Subject: Cheese slicer for our worktop range

Hello,

We sell kitchen tools to households and would like to add a cheese slicer: a small board with its own cutter, which the user presses down by a handle. Customers complain that knife-cut slices come out uneven. We expect to sell 50,000 a year and need an ex-works cost below 16 US dollars.

It should take blocks up to 100 mm long, 80 mm wide and 50 mm high, and cut slices up to 30 mm thick, set by eye to the millimetre. One hand cuts while the other holds the food. For hard cheese we need at least 80 N at the middle of the board from a hand force of 30 N. Some people will press half as hard again, with 45 N, and that should leave nothing bent. While the food is being placed, the cutter must stay up by itself, because both hands are busy.

The slicer lives in a drawer. Shut, it has to fit in 250 x 250 mm and be no higher than 35 mm, and a hand laid on it must not meet the cutting edge. Please keep it under 600 g.

It is washed in one piece, in hot water with detergent, and a brush must reach wherever crumbs fall. Everything that touches food has to comply with Regulation (EC) 1935/2004. We don't want to stock spare parts, so the cutter has to last as long as the rest.

The colour of our range is pale green, and it should show somewhere on the product.

Could you send us a proposal?

Kind regards,
Purchasing, kitchen tools

## Design

**What the cut asks for**

The rated case is 30 N on the handle and the overload is 45 N. I add three cases of my own: 10 N sideways on the blade, a 50 N tug along the handle, and a user who holds the board and leans 30 N on the open cutter.

**Getting 80 N out of a 30 N hand**

1. *A hinged cutter.* A frame that moves straight down has no leverage, so 80 N would need an 80 N hand. Its fixed guides would also stand above a 50 mm block and break the 35 mm storage height. A lever hinged at the rear solves both.

2. *The handle in front of the board.* The pivot lies 51 mm behind the deck's middle and the grip's middle 133 + 37.5 = 170.5 mm from the pivot. That gives 30 × 170.5 / 51 = 100 N. A handle above a larger deck would not tip the board, but 25 mm of deck height, 12 mm for fingers and a 16 mm grip make 53 mm. The drawer rules it out.

3. *A blade, not a wire.* A wire drags less in soft cheese. But 80 N spread over a 129 mm wire that sags 10 mm pulls it with 80 × 129 / (8 × 10) = 129 N. On 82 mm legs of 6 mm rod that is about 500 MPa, so the frame would have to grow. Wires also stretch and snap, and the customer wants no spares. The blade is 1.2 mm thick and 10 mm deep, in hardened 420 stainless. At 45 N the bending moment at the deck's middle is 45 × 119.5 = 5,380 Nmm. Over the bevelled section's 14 mm³ that makes 384 MPa. With the load at the sharp edge's rear end it is 45 × 159.5 / 14 = 513 MPa, still well below the yield of hardened 420, which is above 1,000 MPa.

**Keeping a thin blade in a narrow slot**

4. *A U-shaped arm.* Alone, the blade would bend 18 mm aside at the front wall under 10 N. A 6 mm rod of 304 stainless closes a rectangle with it: the rear leg is the hinge pin and the front leg braces the blade 129 mm away. The rod passes 11 mm in front of the board and 10 mm beyond its right end.

5. *Two bushes 64 mm apart.* Their 0.06 mm clearance becomes 0.06 / 64 × 115 = 0.11 mm at the front wall. End float adds 0.125 mm, so the play is ±0.23 mm. The slot is 2 mm wide and leaves 0.4 mm on each side. Bushes 10 mm apart would give 0.69 mm from clearance alone, and the blade would rub.

6. *A separate bracket.* The bought clip bearings need 2 mm sheet, thicker than the board. A U of 2 mm 430 stainless carries both and is welded into the rear fold. The pivot sits 8 mm below the deck, where the 11 mm bush flanges clear the deck's underside by 1.3 mm.

**Stopping without blunting the edge**

7. *Shut.* The sharp edge ends 111 mm from the pivot, just inside the front wall. Beyond it a heel with a 0.4 mm land rests on the slot's end, 10 mm down the wall. The land finds the slot from 0.8 mm aside. From underneath, fingers could still reach the edge, so two 1.2 mm rails stand on edge under the deck, 4 mm apart. They reach at least 4 mm below the edge and stop less than 4 mm from the front wall's strap; crumbs fall out between them.

8. *Open.* The rear wall's slot is 7 mm deep. The blade's back meets its end after 148 degrees, well past upright, so weight holds the cutter open.

**A light board that survives being cut in two**

9. *Folded sheet.* The board is 210 x 128 x 20 mm, of 1.2 mm 430 stainless, with 14 mm returns underneath. In 2 mm sheet it would gain more than 200 g, and the slicer would pass the 600 g limit. Wood warps in hot water. Below the slot's ends, 10 mm of front wall and 13 mm of rear wall tie the halves together. The bare front wall would see an estimated 390 MPa at 45 N, above its yield of 280 MPa, so a 2 mm strap, 40 mm long, backs it. The strap's notch clears the blade, and the heel rests on the wall alone.

10. *Six silicone feet.* Two stand 18 mm from the slot, to spare these necks.

11. *The scale.* The slot lies 70 mm from the right end, which leaves 140 mm for the block. Millimetre ticks run 50 mm to the left of the slot and 40 mm to the right; centimetre ticks run 120 mm to the left. They are engraved 0.15 mm deep, so washing cannot remove them.

**A handle that does not tip the open board**

12. *A hollow grip.* A solid steel bar of 16 x 75 mm weighs about 120 g and would bring the open board to the edge of tipping. A 0.6 mm tube on a ribbed polypropylene core keeps the whole handle near 25 g. The core's 3 mm collar shows the pale green, as do the feet.

13. *Staked as well as pressed.* The ribs are 0.1 mm oversize in the bore, but polypropylene relaxes in hot water. Two dimples in the tube therefore lock into notches in the core. I estimate that they hold 80 N without help from the ribs; this is still to be tested.

**Making 50,000 a year**

- Board: progressive die, then one milling set-up for the ticks. I estimate 6.75 dollars against 8.35 by laser and press brake, so the cost aim decides for the die. It asks for one bend radius, holes clear of the bends, and a slot wider than 1.5 thicknesses.
- Bracket: pierced and folded from strip, with both bush holes made in one stroke.
- Front strap and rails: blanked from 430 stainless strip.
- Arm: bent from bright rod; its ends are then faced, tapped and grooved from one zero.
- Blade: blanked, hardened, then ground on both flanks.
- Core: injection-moulded round the blade's tang, parted in the blade's plane.
- Tube and cap: sawn tube and a blanked disc, welded and brushed.
- Feet: compression-moulded silicone.
- Bought: two M3 x 6 pan-head screws, two clip bearings, one DIN 6799 size 5 clip.

**Putting it together**

1. Set the bracket, front strap and rails off the slot in a jig and weld them in; the rails enter through the open right end. Clean and passivate.
2. Snap in the bushes and feet.
3. Weld the cap to the tube and polish the joint.
4. Mould the core on the blade, press on the tube and stake it.
5. Slide the arm through the bushes from the right; fit the clip from below.
6. Lower the blade against the rod ends and drive both screws. A long screwdriver reaches the rear one through the open left end.

**Check against the brief**

- Block of 100 x 80 x 50 mm: met when centred across the deck. Its top front corner passes 108 mm from the pivot, within the sharp edge. Further forward, the heel's blunt land cuts that corner. More than about 2 mm further back, the blade's unsharpened rear squashes the bottom rear corner. Marks on the deck must show the block's place.
- Slices to 30 mm, set to 1 mm: met; the scale reaches 40 mm. It has no numerals.
- 80 N at the middle from 30 N: met at deck level, 100 N. Higher up and further forward the food is further from the pivot: a 50 mm block gets 66 N at the middle of its top and 47 N at its top front corner. Whether that cuts hard cheese is to be tested; if not, the grip must lie further from the pivot.
- Nothing bent at 45 N: missed by the bare front wall, where I estimate 390 MPa at the surface of the slot's front root, against a yield of 280 MPa; not yet shown with the strap. The stress that the strap leaves at 45 N has to be worked out, as has that in the rear wall below the slot, which has no strap. Where either passes the yield, that wall needs more backing. The cut at 45 N is to be tested as well.
- Stays open by itself: met. About 1 N more on the handle tips a free board. The rear feet must move back, into the 250 − 221 = 29 mm the drawer leaves; how far has to be worked out.
- Storage: met as drawn, 226 x 221 x 30.5 mm. The moved rear feet may bring the 221 mm up to the full 250 mm; to be checked once they are placed.
- Edge covered: missed, because only its weight keeps the cutter shut: there is no latch. While it is shut, the edge lies at least 10 mm below the deck, and the 4 mm gap between the rails keeps fingers off from underneath. A catch set by hand, so that it stays out of the way between slices, must hold the cutter shut; its form has to be worked out.
- Mass: met as drawn, 510 g, of which the rails and front strap take 35 g. That leaves 600 − 510 = 90 g for the catch, moved feet, rear stop and any added backing, which are still to be weighed.
- Washing: with the cutter up, the blade's flanks are open to a brush. Brushing the slot between the rails, gaps round the bushes, water entering the unsealed handle, and rust in the welded laps from hot water and detergent are to be tested.
- Food contact: stainless steel, polypropylene and silicone are chosen for it; migration is to be tested, also from the acetal bearing beside the slot, which crumbs can touch.
- No spares: there is no wire to replace; edge life is to be tested.
- Pale green: met, on collar and feet.
- Cost: not costed as a whole. The die-made board, bent rod and bought bearings serve it.

Four other weak spots, all still open:

- The handle overhangs the feet, so about 4 N lifts the rear of a free board. At 30 N the other hand must press the deck's middle with about 28 N, so cutting while it only holds the food is missed. The front corner feet must move out beside the handle until their outer edges are level with its far end, 133 + 75 − 51 = 157 mm from the deck's middle.
- Shut, there is only 12.5 to 14.5 mm under the handle: room for fingertips, not for a fist. If trials show pinched fingers, the grip must rise into the 35 − 30.5 = 4.5 mm that the drawer leaves, or be shaped for an open hand.
- Play and 10 N sideways together can use up the 0.4 mm beside the blade, which may then rub on the slot; to be tested. If it rubs, the slot must be wider.
- Leaning 30 N on the open cutter of a held board puts nearly 500 N on the slot's rear end and marks it. The blade needs a broader rear stop.

**What comes next**

The model below has no catch, moved feet, block marks or broader rear stop yet; all three steps and the open tests hold up its release.

1. Draw the catch, moved feet, block marks and rear stop, and try them and the rails by hand and brush.
2. Work out the strap, the rear wall, and the legs that carry the front feet, at 45 N with those feet in place.
3. Weigh the slicer again, and cost it as a whole for the first time.

design.py (build123d, millimetres) builds the pieces and their assembly, and ends with product, the parts list, where each made piece names the folder of its shop programs. Its other words: bodies: what moves as one, the first standing still; joins: how the copies of a body hold; joints: a tree, each at 0 in the pose drawn; holds_by: the pair that keeps a setting, or hand, or load; stops: copies that meet at the end of a range; order: each copy with the way it comes from, and how far; show: about six seconds of the product at work; set: formed after fitting; carries: the load of its use; yearly: how many are made in a year; spec: the ratings, loads, sizes and flows of such a product.

FILE: design.py
"""Cheese slicer: a folded stainless board with a scale, and a narrow blade that swings on a U-shaped arm."""
from math import asin, atan, cos, degrees, hypot, radians, sin, sqrt

from build123d import *


# Board; the slot lies at x = 0
BOARD_L, BOARD_W, BOARD_H, FOLD_R = 210, 128, 20, 6
SHEET = 1.2
FLANGE, FLANGE_CORNER = 14, 3  # the returns underneath
SLOT_W, SLOT_DEPTH, RIGHT_END = 2, 10, 70
REAR_DEPTH = 7  # of the slot in the rear wall
LEFT_END, WALL_Y = RIGHT_END - BOARD_L, BOARD_W / 2 - SHEET

# Scales, engraved: centimetres and millimetres from the slot along the front, centimetres across the left end
CM, CM_LEFT, CM_RIGHT, CM_ACROSS = 10, 12, 4, 11
MM_LEFT, MM_RIGHT, TICK_MM, TICK_HALF, TICK_CM = 50, 40, 3, 4.5, 10
TICK_DEPTH = 0.15  # a 90 degree vee
SCALE_X, SCALE_Y = -CM_LEFT * CM, -CM_ACROSS * CM / 2

# Feet
FOOT_D, FOOT_H, FOOT_EDGE_R, FOOT_INSET, FOOT_Y = 10, 5, 0.8, 15, 53.5
MIDDLE_FOOT_X = -18  # takes most of the cut to the worktop, and spares the necks under the slot
STEM_D, BARB_D, BARB_TIP_D, BARB_LAND, BARB_H = 4, 5.2, 2.8, 0.5, 3
DECK_Z, FLANGE_Z = FOOT_H + BOARD_H, FOOT_H + SHEET
FEET = [(x, y) for x in (LEFT_END + FOOT_INSET, MIDDLE_FOOT_X, RIGHT_END - FOOT_INSET) for y in (-FOOT_Y, FOOT_Y)]

# Arm
ROD_D, ARM_SPAN, ARM_BEND_R, CROSS_BAR_X, PIVOT_Y = 6, 129, 11, 83, 51
PIVOT_DROP, ROD_CHAMFER = 8, 0.3
THREAD_D, THREAD_DEPTH, TAP_DRILL, TAP_DRILL_DEPTH = 3, 8, 2.5, 10  # M3 x 0.5 in both ends
PIVOT_Z = DECK_Z - PIVOT_DROP
EYE_Y, EYE_Z = WALL_Y - PIVOT_Y, BOARD_H / 2 - PIVOT_DROP  # the pivot, from the rear wall and above its middle

# Blade, measured from the pivot toward the handle
BLADE_T, HANDLE_AT = 1.2, 133
BLADE_H = 10
BEVEL_FROM, HEEL_FROM, HEEL_TO, BEVEL_ANGLE = 11, 111, 124, 18  # on both flanks; the rails overlap the sharp edge's rear end
HEEL_LAND = 0.4  # the heel finds the slot by its bevels, cuts like a wire, and rests on this land
TAIL_L = 5  # behind the pivot
BLADE_CORNER, BLADE_HOLE = 4, 3.4  # clearance for M3
TANG_L, KEY_HOLES = 42, (11, 35)  # the handle's core flows through the holes
TANG_END = HANDLE_AT + TANG_L
BLADE_HOLES = [0, ARM_SPAN, *[HANDLE_AT + x for x in KEY_HOLES]]

# Stops: shut, the heel lies on the slot's front end and the handle rises a little; open, the back lies on its rear end
REST_ANGLE = degrees(atan((PIVOT_DROP + BLADE_H / 2 - SLOT_DEPTH) / (PIVOT_Y + WALL_Y)))
STOP_Z = PIVOT_DROP - REAR_DEPTH + (SLOT_W - sqrt(SLOT_W**2 - BLADE_T**2)) / 2
OPEN_ANGLE = 180 - degrees(atan(STOP_Z / EYE_Y) + asin(BLADE_H / 2 / hypot(EYE_Y, STOP_Z))) - REST_ANGLE

# Handle
HANDLE_D, HANDLE_L, COLLAR_L, COLLAR_R, CAP_R = 16, 75, 3, 0.6, 0.4
TUBE_WALL, CAP_T = 0.6, 1
RIBS, RIB_PITCH, RIB_T, RIB_ROOT_R, SPINE_T = 6, 7, 2, 0.6, 3.6
SPIGOT_L, DRAFT, LEAD_IN, INTERFERENCE = 1, 0.5, 0.6, 0.1
TUBE_L, BORE = HANDLE_L - COLLAR_L - CAP_T, HANDLE_D - 2 * TUBE_WALL
PLUG_R, CORE_L = (BORE + INTERFERENCE) / 2, TANG_L + RIB_T
DIMPLE_R, DIMPLE_DEPTH, DIMPLE_GAPS = 2, 0.8, (1, 4)  # staked into the tube's underside, between ribs counted from the tip
DIMPLE_Y = DIMPLE_DEPTH - DIMPLE_R - HANDLE_D / 2
DIMPLES = [CORE_L - RIB_T / 2 - (n + 0.5) * RIB_PITCH for n in DIMPLE_GAPS]

# Bushes: slit plastic clip bearings 6 x 7.2 for 2 mm sheet, with a flange on one side and a lip on the other
PLATE, PIVOT_HOLE, BUSH_BORE, BUSH_FLANGE_D, BUSH_LIP_D, BUSH_T, BUSH_SLIT = 2, 7.2, 6.06, 11, 7.8, 0.6, 2
GROOVE_D, GROOVE_W, CLIP_D, CLIP_T, CLIP_GAP = 5, 0.75, 11, 0.7, 4.1  # DIN 6799 size 5
END_FLOAT = 0.1  # on each side of the inner bush, which lies between the blade and the clip
EAR_X = BLADE_T / 2 + END_FLOAT + BUSH_T
GROOVE_X = EAR_X + PLATE + BUSH_T + END_FLOAT

# Pivot bracket: a strap on the rear wall, and two ears that fill the fold from flange to deck
BRACKET_L, BEND_R, EAR_L, EAR_CORNER, EAR_SHOULDER = 66, 2, 19, 2, 6
STRAP_H, EAR_H, OUTER_R = BOARD_H - 2 * FOLD_R, BOARD_H - 2 * SHEET, BEND_R + PLATE

# Front strap, as high as the bracket's, and the rails that keep fingers off the edge from underneath
FRONT_STRAP_L, NOTCH_W, NOTCH_DEPTH = 40, 3, 4.5  # the notch ends 0.5 mm below the slot
RAIL_L, RAIL_H, RAIL_GAP, RAIL_Y = 100, 16, 4, -7  # from the front fold to just short of the bracket's ear
RAIL_X = (RAIL_GAP + SHEET) / 2

# Screws, ISO 7045 M3 x 6, with a cross recess
HEAD_D, HEAD_H, HEAD_RIM, HEAD_TOP_D = 5.6, 2.4, 1, 3.2
SCREW_L, RECESS_D, RECESS_W, RECESS_DEPTH = 6, 3, 0.7, 1.6

BASE = (Align.CENTER, Align.CENTER, Align.MIN)


def tick(length):
    """An engraved line along y."""
    with BuildPart() as line:
        with BuildSketch(Plane.XZ):
            Polygon((-TICK_DEPTH, 0), (0, -TICK_DEPTH), (TICK_DEPTH, 0), align=None)
        extrude(amount=-length)
    return line.part


def make_board():
    """The slot ends partway down each wall; the metal below ties the two halves of the deck together. It is open underneath."""
    scales = ((TICK_CM, [n * CM for n in range(-CM_LEFT, CM_RIGHT + 1) if n]),
              (TICK_HALF, range(CM // 2 - MM_LEFT, MM_RIGHT, CM)),
              (TICK_MM, [x for x in range(-MM_LEFT, MM_RIGHT) if x % (CM // 2)]))
    with BuildPart() as board:
        with BuildSketch(Plane.YZ.offset(LEFT_END)):
            with Locations((0, FOOT_H + BOARD_H / 2)):
                RectangleRounded(BOARD_W, BOARD_H, FOLD_R)
                RectangleRounded(BOARD_W - 2 * SHEET, BOARD_H - 2 * SHEET, FOLD_R - SHEET, mode=Mode.SUBTRACT)
            with Locations((0, FOOT_H)):
                Rectangle(BOARD_W - 2 * FLANGE, BOARD_H, mode=Mode.SUBTRACT)
        extrude(amount=BOARD_L)
        fillet(board.edges().filter_by(Axis.Z).group_by(Axis.Z)[0], FLANGE_CORNER)
        for depth, way in ((SLOT_DEPTH, 1), (REAR_DEPTH, -1)):
            with BuildSketch(Plane.XZ):
                with Locations((0, DECK_Z)):
                    SlotOverall(2 * depth, SLOT_W, rotation=90)
            extrude(amount=way * BOARD_W / 2, mode=Mode.SUBTRACT)
        with BuildSketch(Plane.XY.offset(FOOT_H)):
            with Locations(*FEET):
                Circle(STEM_D / 2)
        extrude(amount=SHEET, mode=Mode.SUBTRACT)
        for length, places in scales:
            with Locations(*[(x, SCALE_Y, DECK_Z) for x in places]):
                add(tick(length), mode=Mode.SUBTRACT)
        with Locations(*[(SCALE_X, SCALE_Y + n * CM, DECK_Z) for n in range(CM_ACROSS + 1)]):
            add(tick(TICK_CM), rotation=(0, 0, -90), mode=Mode.SUBTRACT)
    return board.part


def make_bracket():
    """A plain U that carries both bushes; its back lies on the rear wall at y = 0, which squares it to the slot."""
    with BuildPart() as bracket:
        with BuildSketch():
            with Locations((0, -EAR_L)):
                RectangleRounded(BRACKET_L, 2 * EAR_L, OUTER_R)
                RectangleRounded(BRACKET_L - 2 * PLATE, 2 * (EAR_L - PLATE), BEND_R, mode=Mode.SUBTRACT)
        extrude(amount=EAR_H / 2, both=True)
        with BuildSketch(Plane.YZ) as ear:
            Polygon((0, 0), (0, STRAP_H / 2), (-OUTER_R, STRAP_H / 2), (-EAR_SHOULDER, EAR_H / 2), (-EAR_L, EAR_H / 2), (-EAR_L, 0), align=None)
            fillet(ear.vertices().group_by(Axis.Y)[-1], EAR_CORNER)
            mirror(about=Plane.XZ)
            with Locations((-EYE_Y, EYE_Z)):
                Circle(PIVOT_HOLE / 2, mode=Mode.SUBTRACT)
        extrude(amount=BRACKET_L / 2, both=True, mode=Mode.INTERSECT)
    return bracket.part


def make_strap():
    """Backs the front wall, which lies at y = 0; the notch clears the blade, so that the heel rests on the wall alone."""
    with BuildPart() as strap:
        with BuildSketch(Plane.XZ):
            Rectangle(FRONT_STRAP_L, STRAP_H)
            with Locations((0, STRAP_H / 2)):
                SlotOverall(2 * NOTCH_DEPTH, NOTCH_W, rotation=90, mode=Mode.SUBTRACT)
        extrude(amount=-PLATE)
    return strap.part


def make_rail():
    """A strip on edge; its top, at z = 0, lies against the deck's underside."""
    with BuildPart() as rail:
        Box(SHEET, RAIL_L, RAIL_H, align=(Align.CENTER, Align.CENTER, Align.MAX))
        fillet(rail.edges().filter_by(Axis.X).group_by(Axis.Z)[0], FLANGE_CORNER)
    return rail.part


def make_arm():
    """The rear leg lies on the x axis; both ends are faced in one plane and tapped for the blade."""
    end = BLADE_T / 2
    with BuildPart() as arm:
        with BuildLine():
            FilletPolyline((end, 0), (CROSS_BAR_X, 0), (CROSS_BAR_X, -ARM_SPAN), (end, -ARM_SPAN), radius=ARM_BEND_R)
        with BuildSketch(Plane.YZ.offset(end)):
            Circle(ROD_D / 2)
        sweep()
        chamfer(arm.edges().filter_by(GeomType.CIRCLE).group_by(Axis.X)[0], ROD_CHAMFER)
        with BuildSketch(Plane.YZ.offset(GROOVE_X)):
            Circle(ROD_D)
            Circle(GROOVE_D / 2, mode=Mode.SUBTRACT)
        extrude(amount=GROOVE_W, mode=Mode.SUBTRACT)
        with Locations(Plane.YZ.offset(end)), Locations((0, 0), (-ARM_SPAN, 0)):
            Cylinder(THREAD_D / 2, THREAD_DEPTH, align=BASE, mode=Mode.SUBTRACT)
            Cylinder(TAP_DRILL / 2, TAP_DRILL_DEPTH, align=BASE, mode=Mode.SUBTRACT)
    return arm.part


def make_blade():
    """Pivot at the origin, tang toward +x, edge toward -y."""
    with BuildPart() as blade:
        with BuildSketch():
            with Locations((-TAIL_L, 0)):
                RectangleRounded(TAIL_L + TANG_END, BLADE_H, BLADE_CORNER, align=(Align.MIN, Align.CENTER))
            with Locations(*[(x, 0) for x in BLADE_HOLES]):
                Circle(BLADE_HOLE / 2, mode=Mode.SUBTRACT)
        extrude(amount=BLADE_T / 2, both=True)
        for start, end, land in ((BEVEL_FROM, HEEL_FROM, 0), (HEEL_FROM, HEEL_TO, HEEL_LAND)):
            with BuildSketch(Plane.YZ.offset(start)):
                with Locations((-BLADE_H / 2, land / 2)):
                    Rectangle(BLADE_H, BLADE_T, rotation=BEVEL_ANGLE, align=(Align.MIN, Align.MIN))
                mirror(about=Plane.XZ)
            extrude(amount=end - start, mode=Mode.SUBTRACT)
    return blade.part


def make_core():
    """Collar and ribbed plug, moulded round the tang; the collar's face is at x = 0."""
    head = COLLAR_L + SPIGOT_L
    discs = [(head / 2, head), *[(CORE_L - RIB_T / 2 - n * RIB_PITCH, RIB_T) for n in range(RIBS)]]
    tang = Pos(-HANDLE_AT, 0, 0) * make_blade()
    with BuildPart() as core:
        with BuildSketch(Plane.XZ) as comb:
            for x, width in discs:
                with Locations((x, 0)):
                    Trapezoid(width, HANDLE_D, 90 - DRAFT, align=(Align.CENTER, Align.MIN))
            with Locations((head / 2, 0)):
                Rectangle(CORE_L - (head + RIB_T) / 2, SPINE_T / 2, align=(Align.MIN, Align.MIN))
            fillet(comb.vertices().group_by(Axis.Y)[1], RIB_ROOT_R)
            mirror(about=Plane.XZ)
        extrude(amount=HANDLE_D, both=True)
        with BuildSketch() as outline:
            Polygon((0, 0), (CORE_L, 0), (CORE_L, PLUG_R - LEAD_IN), (CORE_L - LEAD_IN, PLUG_R), (COLLAR_L, PLUG_R),
                    (COLLAR_L, HANDLE_D / 2), (0, HANDLE_D / 2), align=None)
            fillet(outline.vertices().sort_by_distance((0, HANDLE_D))[0], COLLAR_R)
        revolve(axis=Axis.X, mode=Mode.INTERSECT)
        with Locations(*[(x, DIMPLE_Y) for x in DIMPLES]):  # notches in the spine for the tube's dimples
            Cylinder(DIMPLE_R + TUBE_WALL, HANDLE_D, mode=Mode.SUBTRACT)
        add(tang, mode=Mode.SUBTRACT)
    return core.part


def make_tube():
    """As staked: two dimples on its underside, toward -x, lock it on the core."""
    dimples = [(DIMPLE_Y, 0, x - COLLAR_L) for x in DIMPLES]
    with BuildPart() as bore:
        Cylinder(BORE / 2, TUBE_L, align=BASE)
        with Locations(*dimples):
            Sphere(DIMPLE_R + TUBE_WALL, rotation=(0, 0, 180), mode=Mode.SUBTRACT)
    with BuildPart() as tube:
        Cylinder(HANDLE_D / 2, TUBE_L, align=BASE)
        with Locations(*dimples):
            Sphere(DIMPLE_R, rotation=(0, 0, 180), mode=Mode.SUBTRACT)
        add(bore.part, mode=Mode.SUBTRACT)
    return tube.part


def make_cap():
    with BuildPart() as cap:
        Cylinder(HANDLE_D / 2, CAP_T, align=BASE)
        fillet(cap.edges().sort_by(Axis.Z)[-1], CAP_R)
    return cap.part


def make_foot():
    """A pad under the flange, and a barbed stem that snaps through it."""
    with BuildPart() as foot:
        with BuildSketch(Plane.XZ) as section:
            Polygon((0, 0), (FOOT_D / 2, 0), (FOOT_D / 2, FOOT_H), (STEM_D / 2, FOOT_H), (STEM_D / 2, FLANGE_Z),
                    (BARB_D / 2, FLANGE_Z), (BARB_D / 2, FLANGE_Z + BARB_LAND), (BARB_TIP_D / 2, FLANGE_Z + BARB_H),
                    (0, FLANGE_Z + BARB_H), align=None)
            fillet(section.vertices().sort_by_distance((FOOT_D / 2, 0))[0], FOOT_EDGE_R)
        revolve(axis=Axis.Z)
    return foot.part


def make_screw():
    with BuildPart() as screw:
        with BuildSketch(Plane.XZ):
            with BuildLine():
                Polyline((HEAD_TOP_D / 2, HEAD_H), (0, HEAD_H), (0, -SCREW_L), (THREAD_D / 2, -SCREW_L), (THREAD_D / 2, 0),
                         (HEAD_D / 2, 0), (HEAD_D / 2, HEAD_RIM))
                RadiusArc((HEAD_TOP_D / 2, HEAD_H), (HEAD_D / 2, HEAD_RIM), HEAD_D / 2)
            make_face()
        revolve(axis=Axis.Z)
        with BuildSketch(Plane.XZ):
            with Locations((0, HEAD_H)):
                Trapezoid(RECESS_D, RECESS_DEPTH, 60, rotation=180, align=(Align.CENTER, Align.MIN))
        wing = extrude(amount=RECESS_W / 2, both=True, mode=Mode.SUBTRACT)
        add(wing, rotation=(0, 0, 90), mode=Mode.SUBTRACT)
    return screw.part


def make_bush():
    """The ear lies between z = 0 and the lip; the slit lets the lip through its hole."""
    with BuildPart() as bush:
        with BuildSketch(Plane.XZ):
            Polygon((BUSH_BORE / 2, -BUSH_T), (BUSH_FLANGE_D / 2, -BUSH_T), (BUSH_FLANGE_D / 2, 0), (PIVOT_HOLE / 2, 0),
                    (PIVOT_HOLE / 2, PLATE), (BUSH_LIP_D / 2, PLATE), (PIVOT_HOLE / 2, PLATE + BUSH_T),
                    (BUSH_BORE / 2, PLATE + BUSH_T), align=None)
        revolve(axis=Axis.Z)
        Box(BUSH_FLANGE_D, BUSH_SLIT, BUSH_FLANGE_D, align=(Align.MAX, Align.CENTER, Align.CENTER), mode=Mode.SUBTRACT)
    return bush.part


def make_clip():
    with BuildPart() as clip:
        with BuildSketch():
            Circle(CLIP_D / 2)
            Circle(GROOVE_D / 2, mode=Mode.SUBTRACT)
            Rectangle(CLIP_D, CLIP_GAP, align=(Align.MIN, Align.CENTER), mode=Mode.SUBTRACT)
        extrude(amount=CLIP_T)
    return clip.part


if __name__ == "__main__":
    pivot = Pos(0, PIVOT_Y, PIVOT_Z)
    cutter = pivot * Rot(-REST_ANGLE, 0, 0)
    knife = cutter * Location(Plane((0, 0, 0), x_dir=(0, -1, 0), z_dir=(-1, 0, 0)))
    handle = knife * Pos(HANDLE_AT, 0, 0)
    ears = [Plane((x, 0, 0), x_dir=(0, 1, 0), z_dir=(way, 0, 0)) for x, way in ((EAR_X, 1), (EAR_X + BRACKET_L, -1))]
    foot, bush, screw, rail = make_foot(), make_bush(), make_screw(), make_rail()
    assembly = Compound(children=[
        Location((0, 0, 0)) * make_board(),  # Board-1
        Pos(EAR_X + BRACKET_L / 2, WALL_Y, DECK_Z - BOARD_H / 2) * make_bracket(),  # Pivot bracket-1
        Pos(0, -WALL_Y, DECK_Z - BOARD_H / 2) * make_strap(),  # Front strap-1
        *[Pos(x, RAIL_Y, DECK_Z - SHEET) * rail for x in (-RAIL_X, RAIL_X)],  # Rail
        *[pivot * Location(ear) * bush for ear in ears],  # Pivot bush
        *[Pos(x, y, 0) * foot for x, y in FEET],  # Foot
        cutter * make_arm(),  # Arm-1
        cutter * Location(Plane.YZ.offset(GROOVE_X)) * make_clip(),  # Retaining clip-1
        knife * make_blade(),  # Blade-1
        *[knife * Pos(x, 0, BLADE_T / 2) * screw for x in (0, ARM_SPAN)],  # Blade screw
        handle * make_core(),  # Handle core-1
        handle * Location(Plane.YZ.offset(COLLAR_L)) * make_tube(),  # Handle tube-1
        handle * Location(Plane.YZ.offset(HANDLE_L - CAP_T)) * make_cap(),  # End cap-1
    ])

ALONG_HANDLE = [0, -cos(radians(REST_ANGLE)), sin(radians(REST_ANGLE))]
FOOT_COPIES = [f"Foot-{n + 1}" for n in range(len(FEET))]
product = {
    "name": "Cheese slicer",
    "yearly": 50000,
    "pieces": {
        "Board": {"folder": "board", "material": "stainless steel 430", "finish": "brushed stainless steel"},
        "Pivot bracket": {"folder": "bracket", "material": "stainless steel 430", "finish": "stainless steel"},
        "Front strap": {"folder": "strap", "material": "stainless steel 430", "finish": "stainless steel"},
        "Rail": {"folder": "rail", "material": "stainless steel 430", "finish": "stainless steel"},
        "Foot": {"folder": "foot", "material": "silicone", "finish": "#b9dad5 rubber"},
        "Arm": {"folder": "arm", "material": "stainless steel 304", "finish": "polished stainless steel"},
        "Blade": {"folder": "blade", "material": "stainless steel 420", "finish": "stainless steel"},
        "Handle core": {"folder": "core", "material": "PP", "finish": "#b9dad5 plastic"},
        "Handle tube": {"folder": "tube", "material": "stainless steel 304", "finish": "brushed stainless steel", "set": True},
        "End cap": {"folder": "cap", "material": "stainless steel 304", "finish": "brushed stainless steel"},
        "Blade screw": {"bought": "ISO7045 M3x6", "material": "stainless steel 304", "finish": "stainless steel"},
        "Pivot bush": {"bought": "slit plastic clip bearing 6 x 7.2 for 2 mm sheet, flange 11", "material": "acetal (POM)",
                       "finish": "black plastic"},
        "Retaining clip": {"bought": "DIN6799 5", "material": "stainless spring steel 301", "finish": "stainless steel"},
    },
    "bodies": {
        "board": ["Board-1", "Pivot bracket-1", "Front strap-1", "Rail-1", "Rail-2", "Pivot bush-1", "Pivot bush-2"],
        "cutter": ["Arm-1", "Retaining clip-1", "Blade-1", "Blade screw-1", "Blade screw-2",
                   "Handle core-1", "Handle tube-1", "End cap-1"],
    },
    "joins": [
        ["Pivot bracket-1", "Board-1", "weld"],  # by laser from underneath, along strap and ears, in a jig that locates on the slot
        *[[name, "Board-1", "weld"] for name in ("Front strap-1", "Rail-1", "Rail-2")],  # in the same jig; the rails along their outer sides
        *[[name, "Pivot bracket-1", "snap"] for name in ("Pivot bush-1", "Pivot bush-2")],
        *[[name, "Board-1", "snap"] for name in FOOT_COPIES],
        ["Retaining clip-1", "Arm-1", "snap"],
        ["Handle core-1", "Blade-1", "overmould"],
        ["Handle tube-1", "Handle core-1", "press"],  # over the ribs, up to the collar
        ["Handle tube-1", "Handle core-1", "stake"],  # then dimpled into the spine's notches
        ["End cap-1", "Handle tube-1", "weld"],  # laser weld, polished flush
    ],
    "joints": [{"name": "swing", "type": "hinge", "on": "board", "moves": "cutter", "at": [EAR_X, PIVOT_Y, PIVOT_Z],
                "axis": [-1, 0, 0], "range": [0, OPEN_ANGLE], "holds_by": "hand"}],
    "stops": [{"joint": "swing", "at": 0, "between": ["Blade-1", "Board-1"]},
              {"joint": "swing", "at": OPEN_ANGLE, "between": ["Blade-1", "Board-1"]}],

    "order": [
        {"put": ["Board-1"]},
        {"put": ["Pivot bracket-1"], "path": [[0, -30, 0], [0, 0, -30]]},
        {"put": ["Front strap-1"], "path": [[0, 20, 0], [0, 0, -30]]},
        # the rails enter through the open right end, the left one first
        *[{"put": [name], "path": [[0, 0, -1], [80, 0, 0]]} for name in ("Rail-1", "Rail-2")],
        {"put": ["Pivot bush-1"], "path": [[-10, 0, 0], [0, -20, 0], [0, 0, -25]]},
        {"put": ["Pivot bush-2"], "from": [1, 0, 0], "travel": 10},
        {"put": FOOT_COPIES, "from": [0, 0, -1], "travel": 10},
        {"put": ["Arm-1"], "from": [1, 0, 0], "travel": 75},
        {"put": ["Retaining clip-1"], "path": [[0, -20, 0], [0, 0, -25]]},
        {"group": "shell", "steps": [{"put": ["Handle tube-1"]}, {"put": ["End cap-1"], "from": ALONG_HANDLE, "travel": 5}]},
        {"group": "knife", "steps": [{"put": ["Blade-1"]},
                                     {"put": ["Handle core-1"], "from": ALONG_HANDLE, "travel": 50},
                                     {"put": ["@shell"], "from": ALONG_HANDLE, "travel": 60}]},
        {"put": ["@knife"], "from": [0, 0, 1], "travel": 25},
        # a long screwdriver reaches the pivot's screw through the open left end
        {"put": ["Blade screw-1", "Blade screw-2"], "from": [-1, 0, 0], "travel": 150},
    ],
    "carries": [{"on": ["Board-1"], "newtons": 100}],  # the cutting force that 30 N on the handle gives
    "spec": {"size": [226, 221, 30.5], "grams": 510, "loads": [{"joint": "swing", "newtons": 30}]},
    "show": [{"move": {"swing": 90}, "seconds": 1.5}, {"move": {"swing": 0}, "seconds": 2},
             {"move": {"swing": 50}, "seconds": 1}, {"move": {"swing": 0}, "seconds": 1.5}],
}
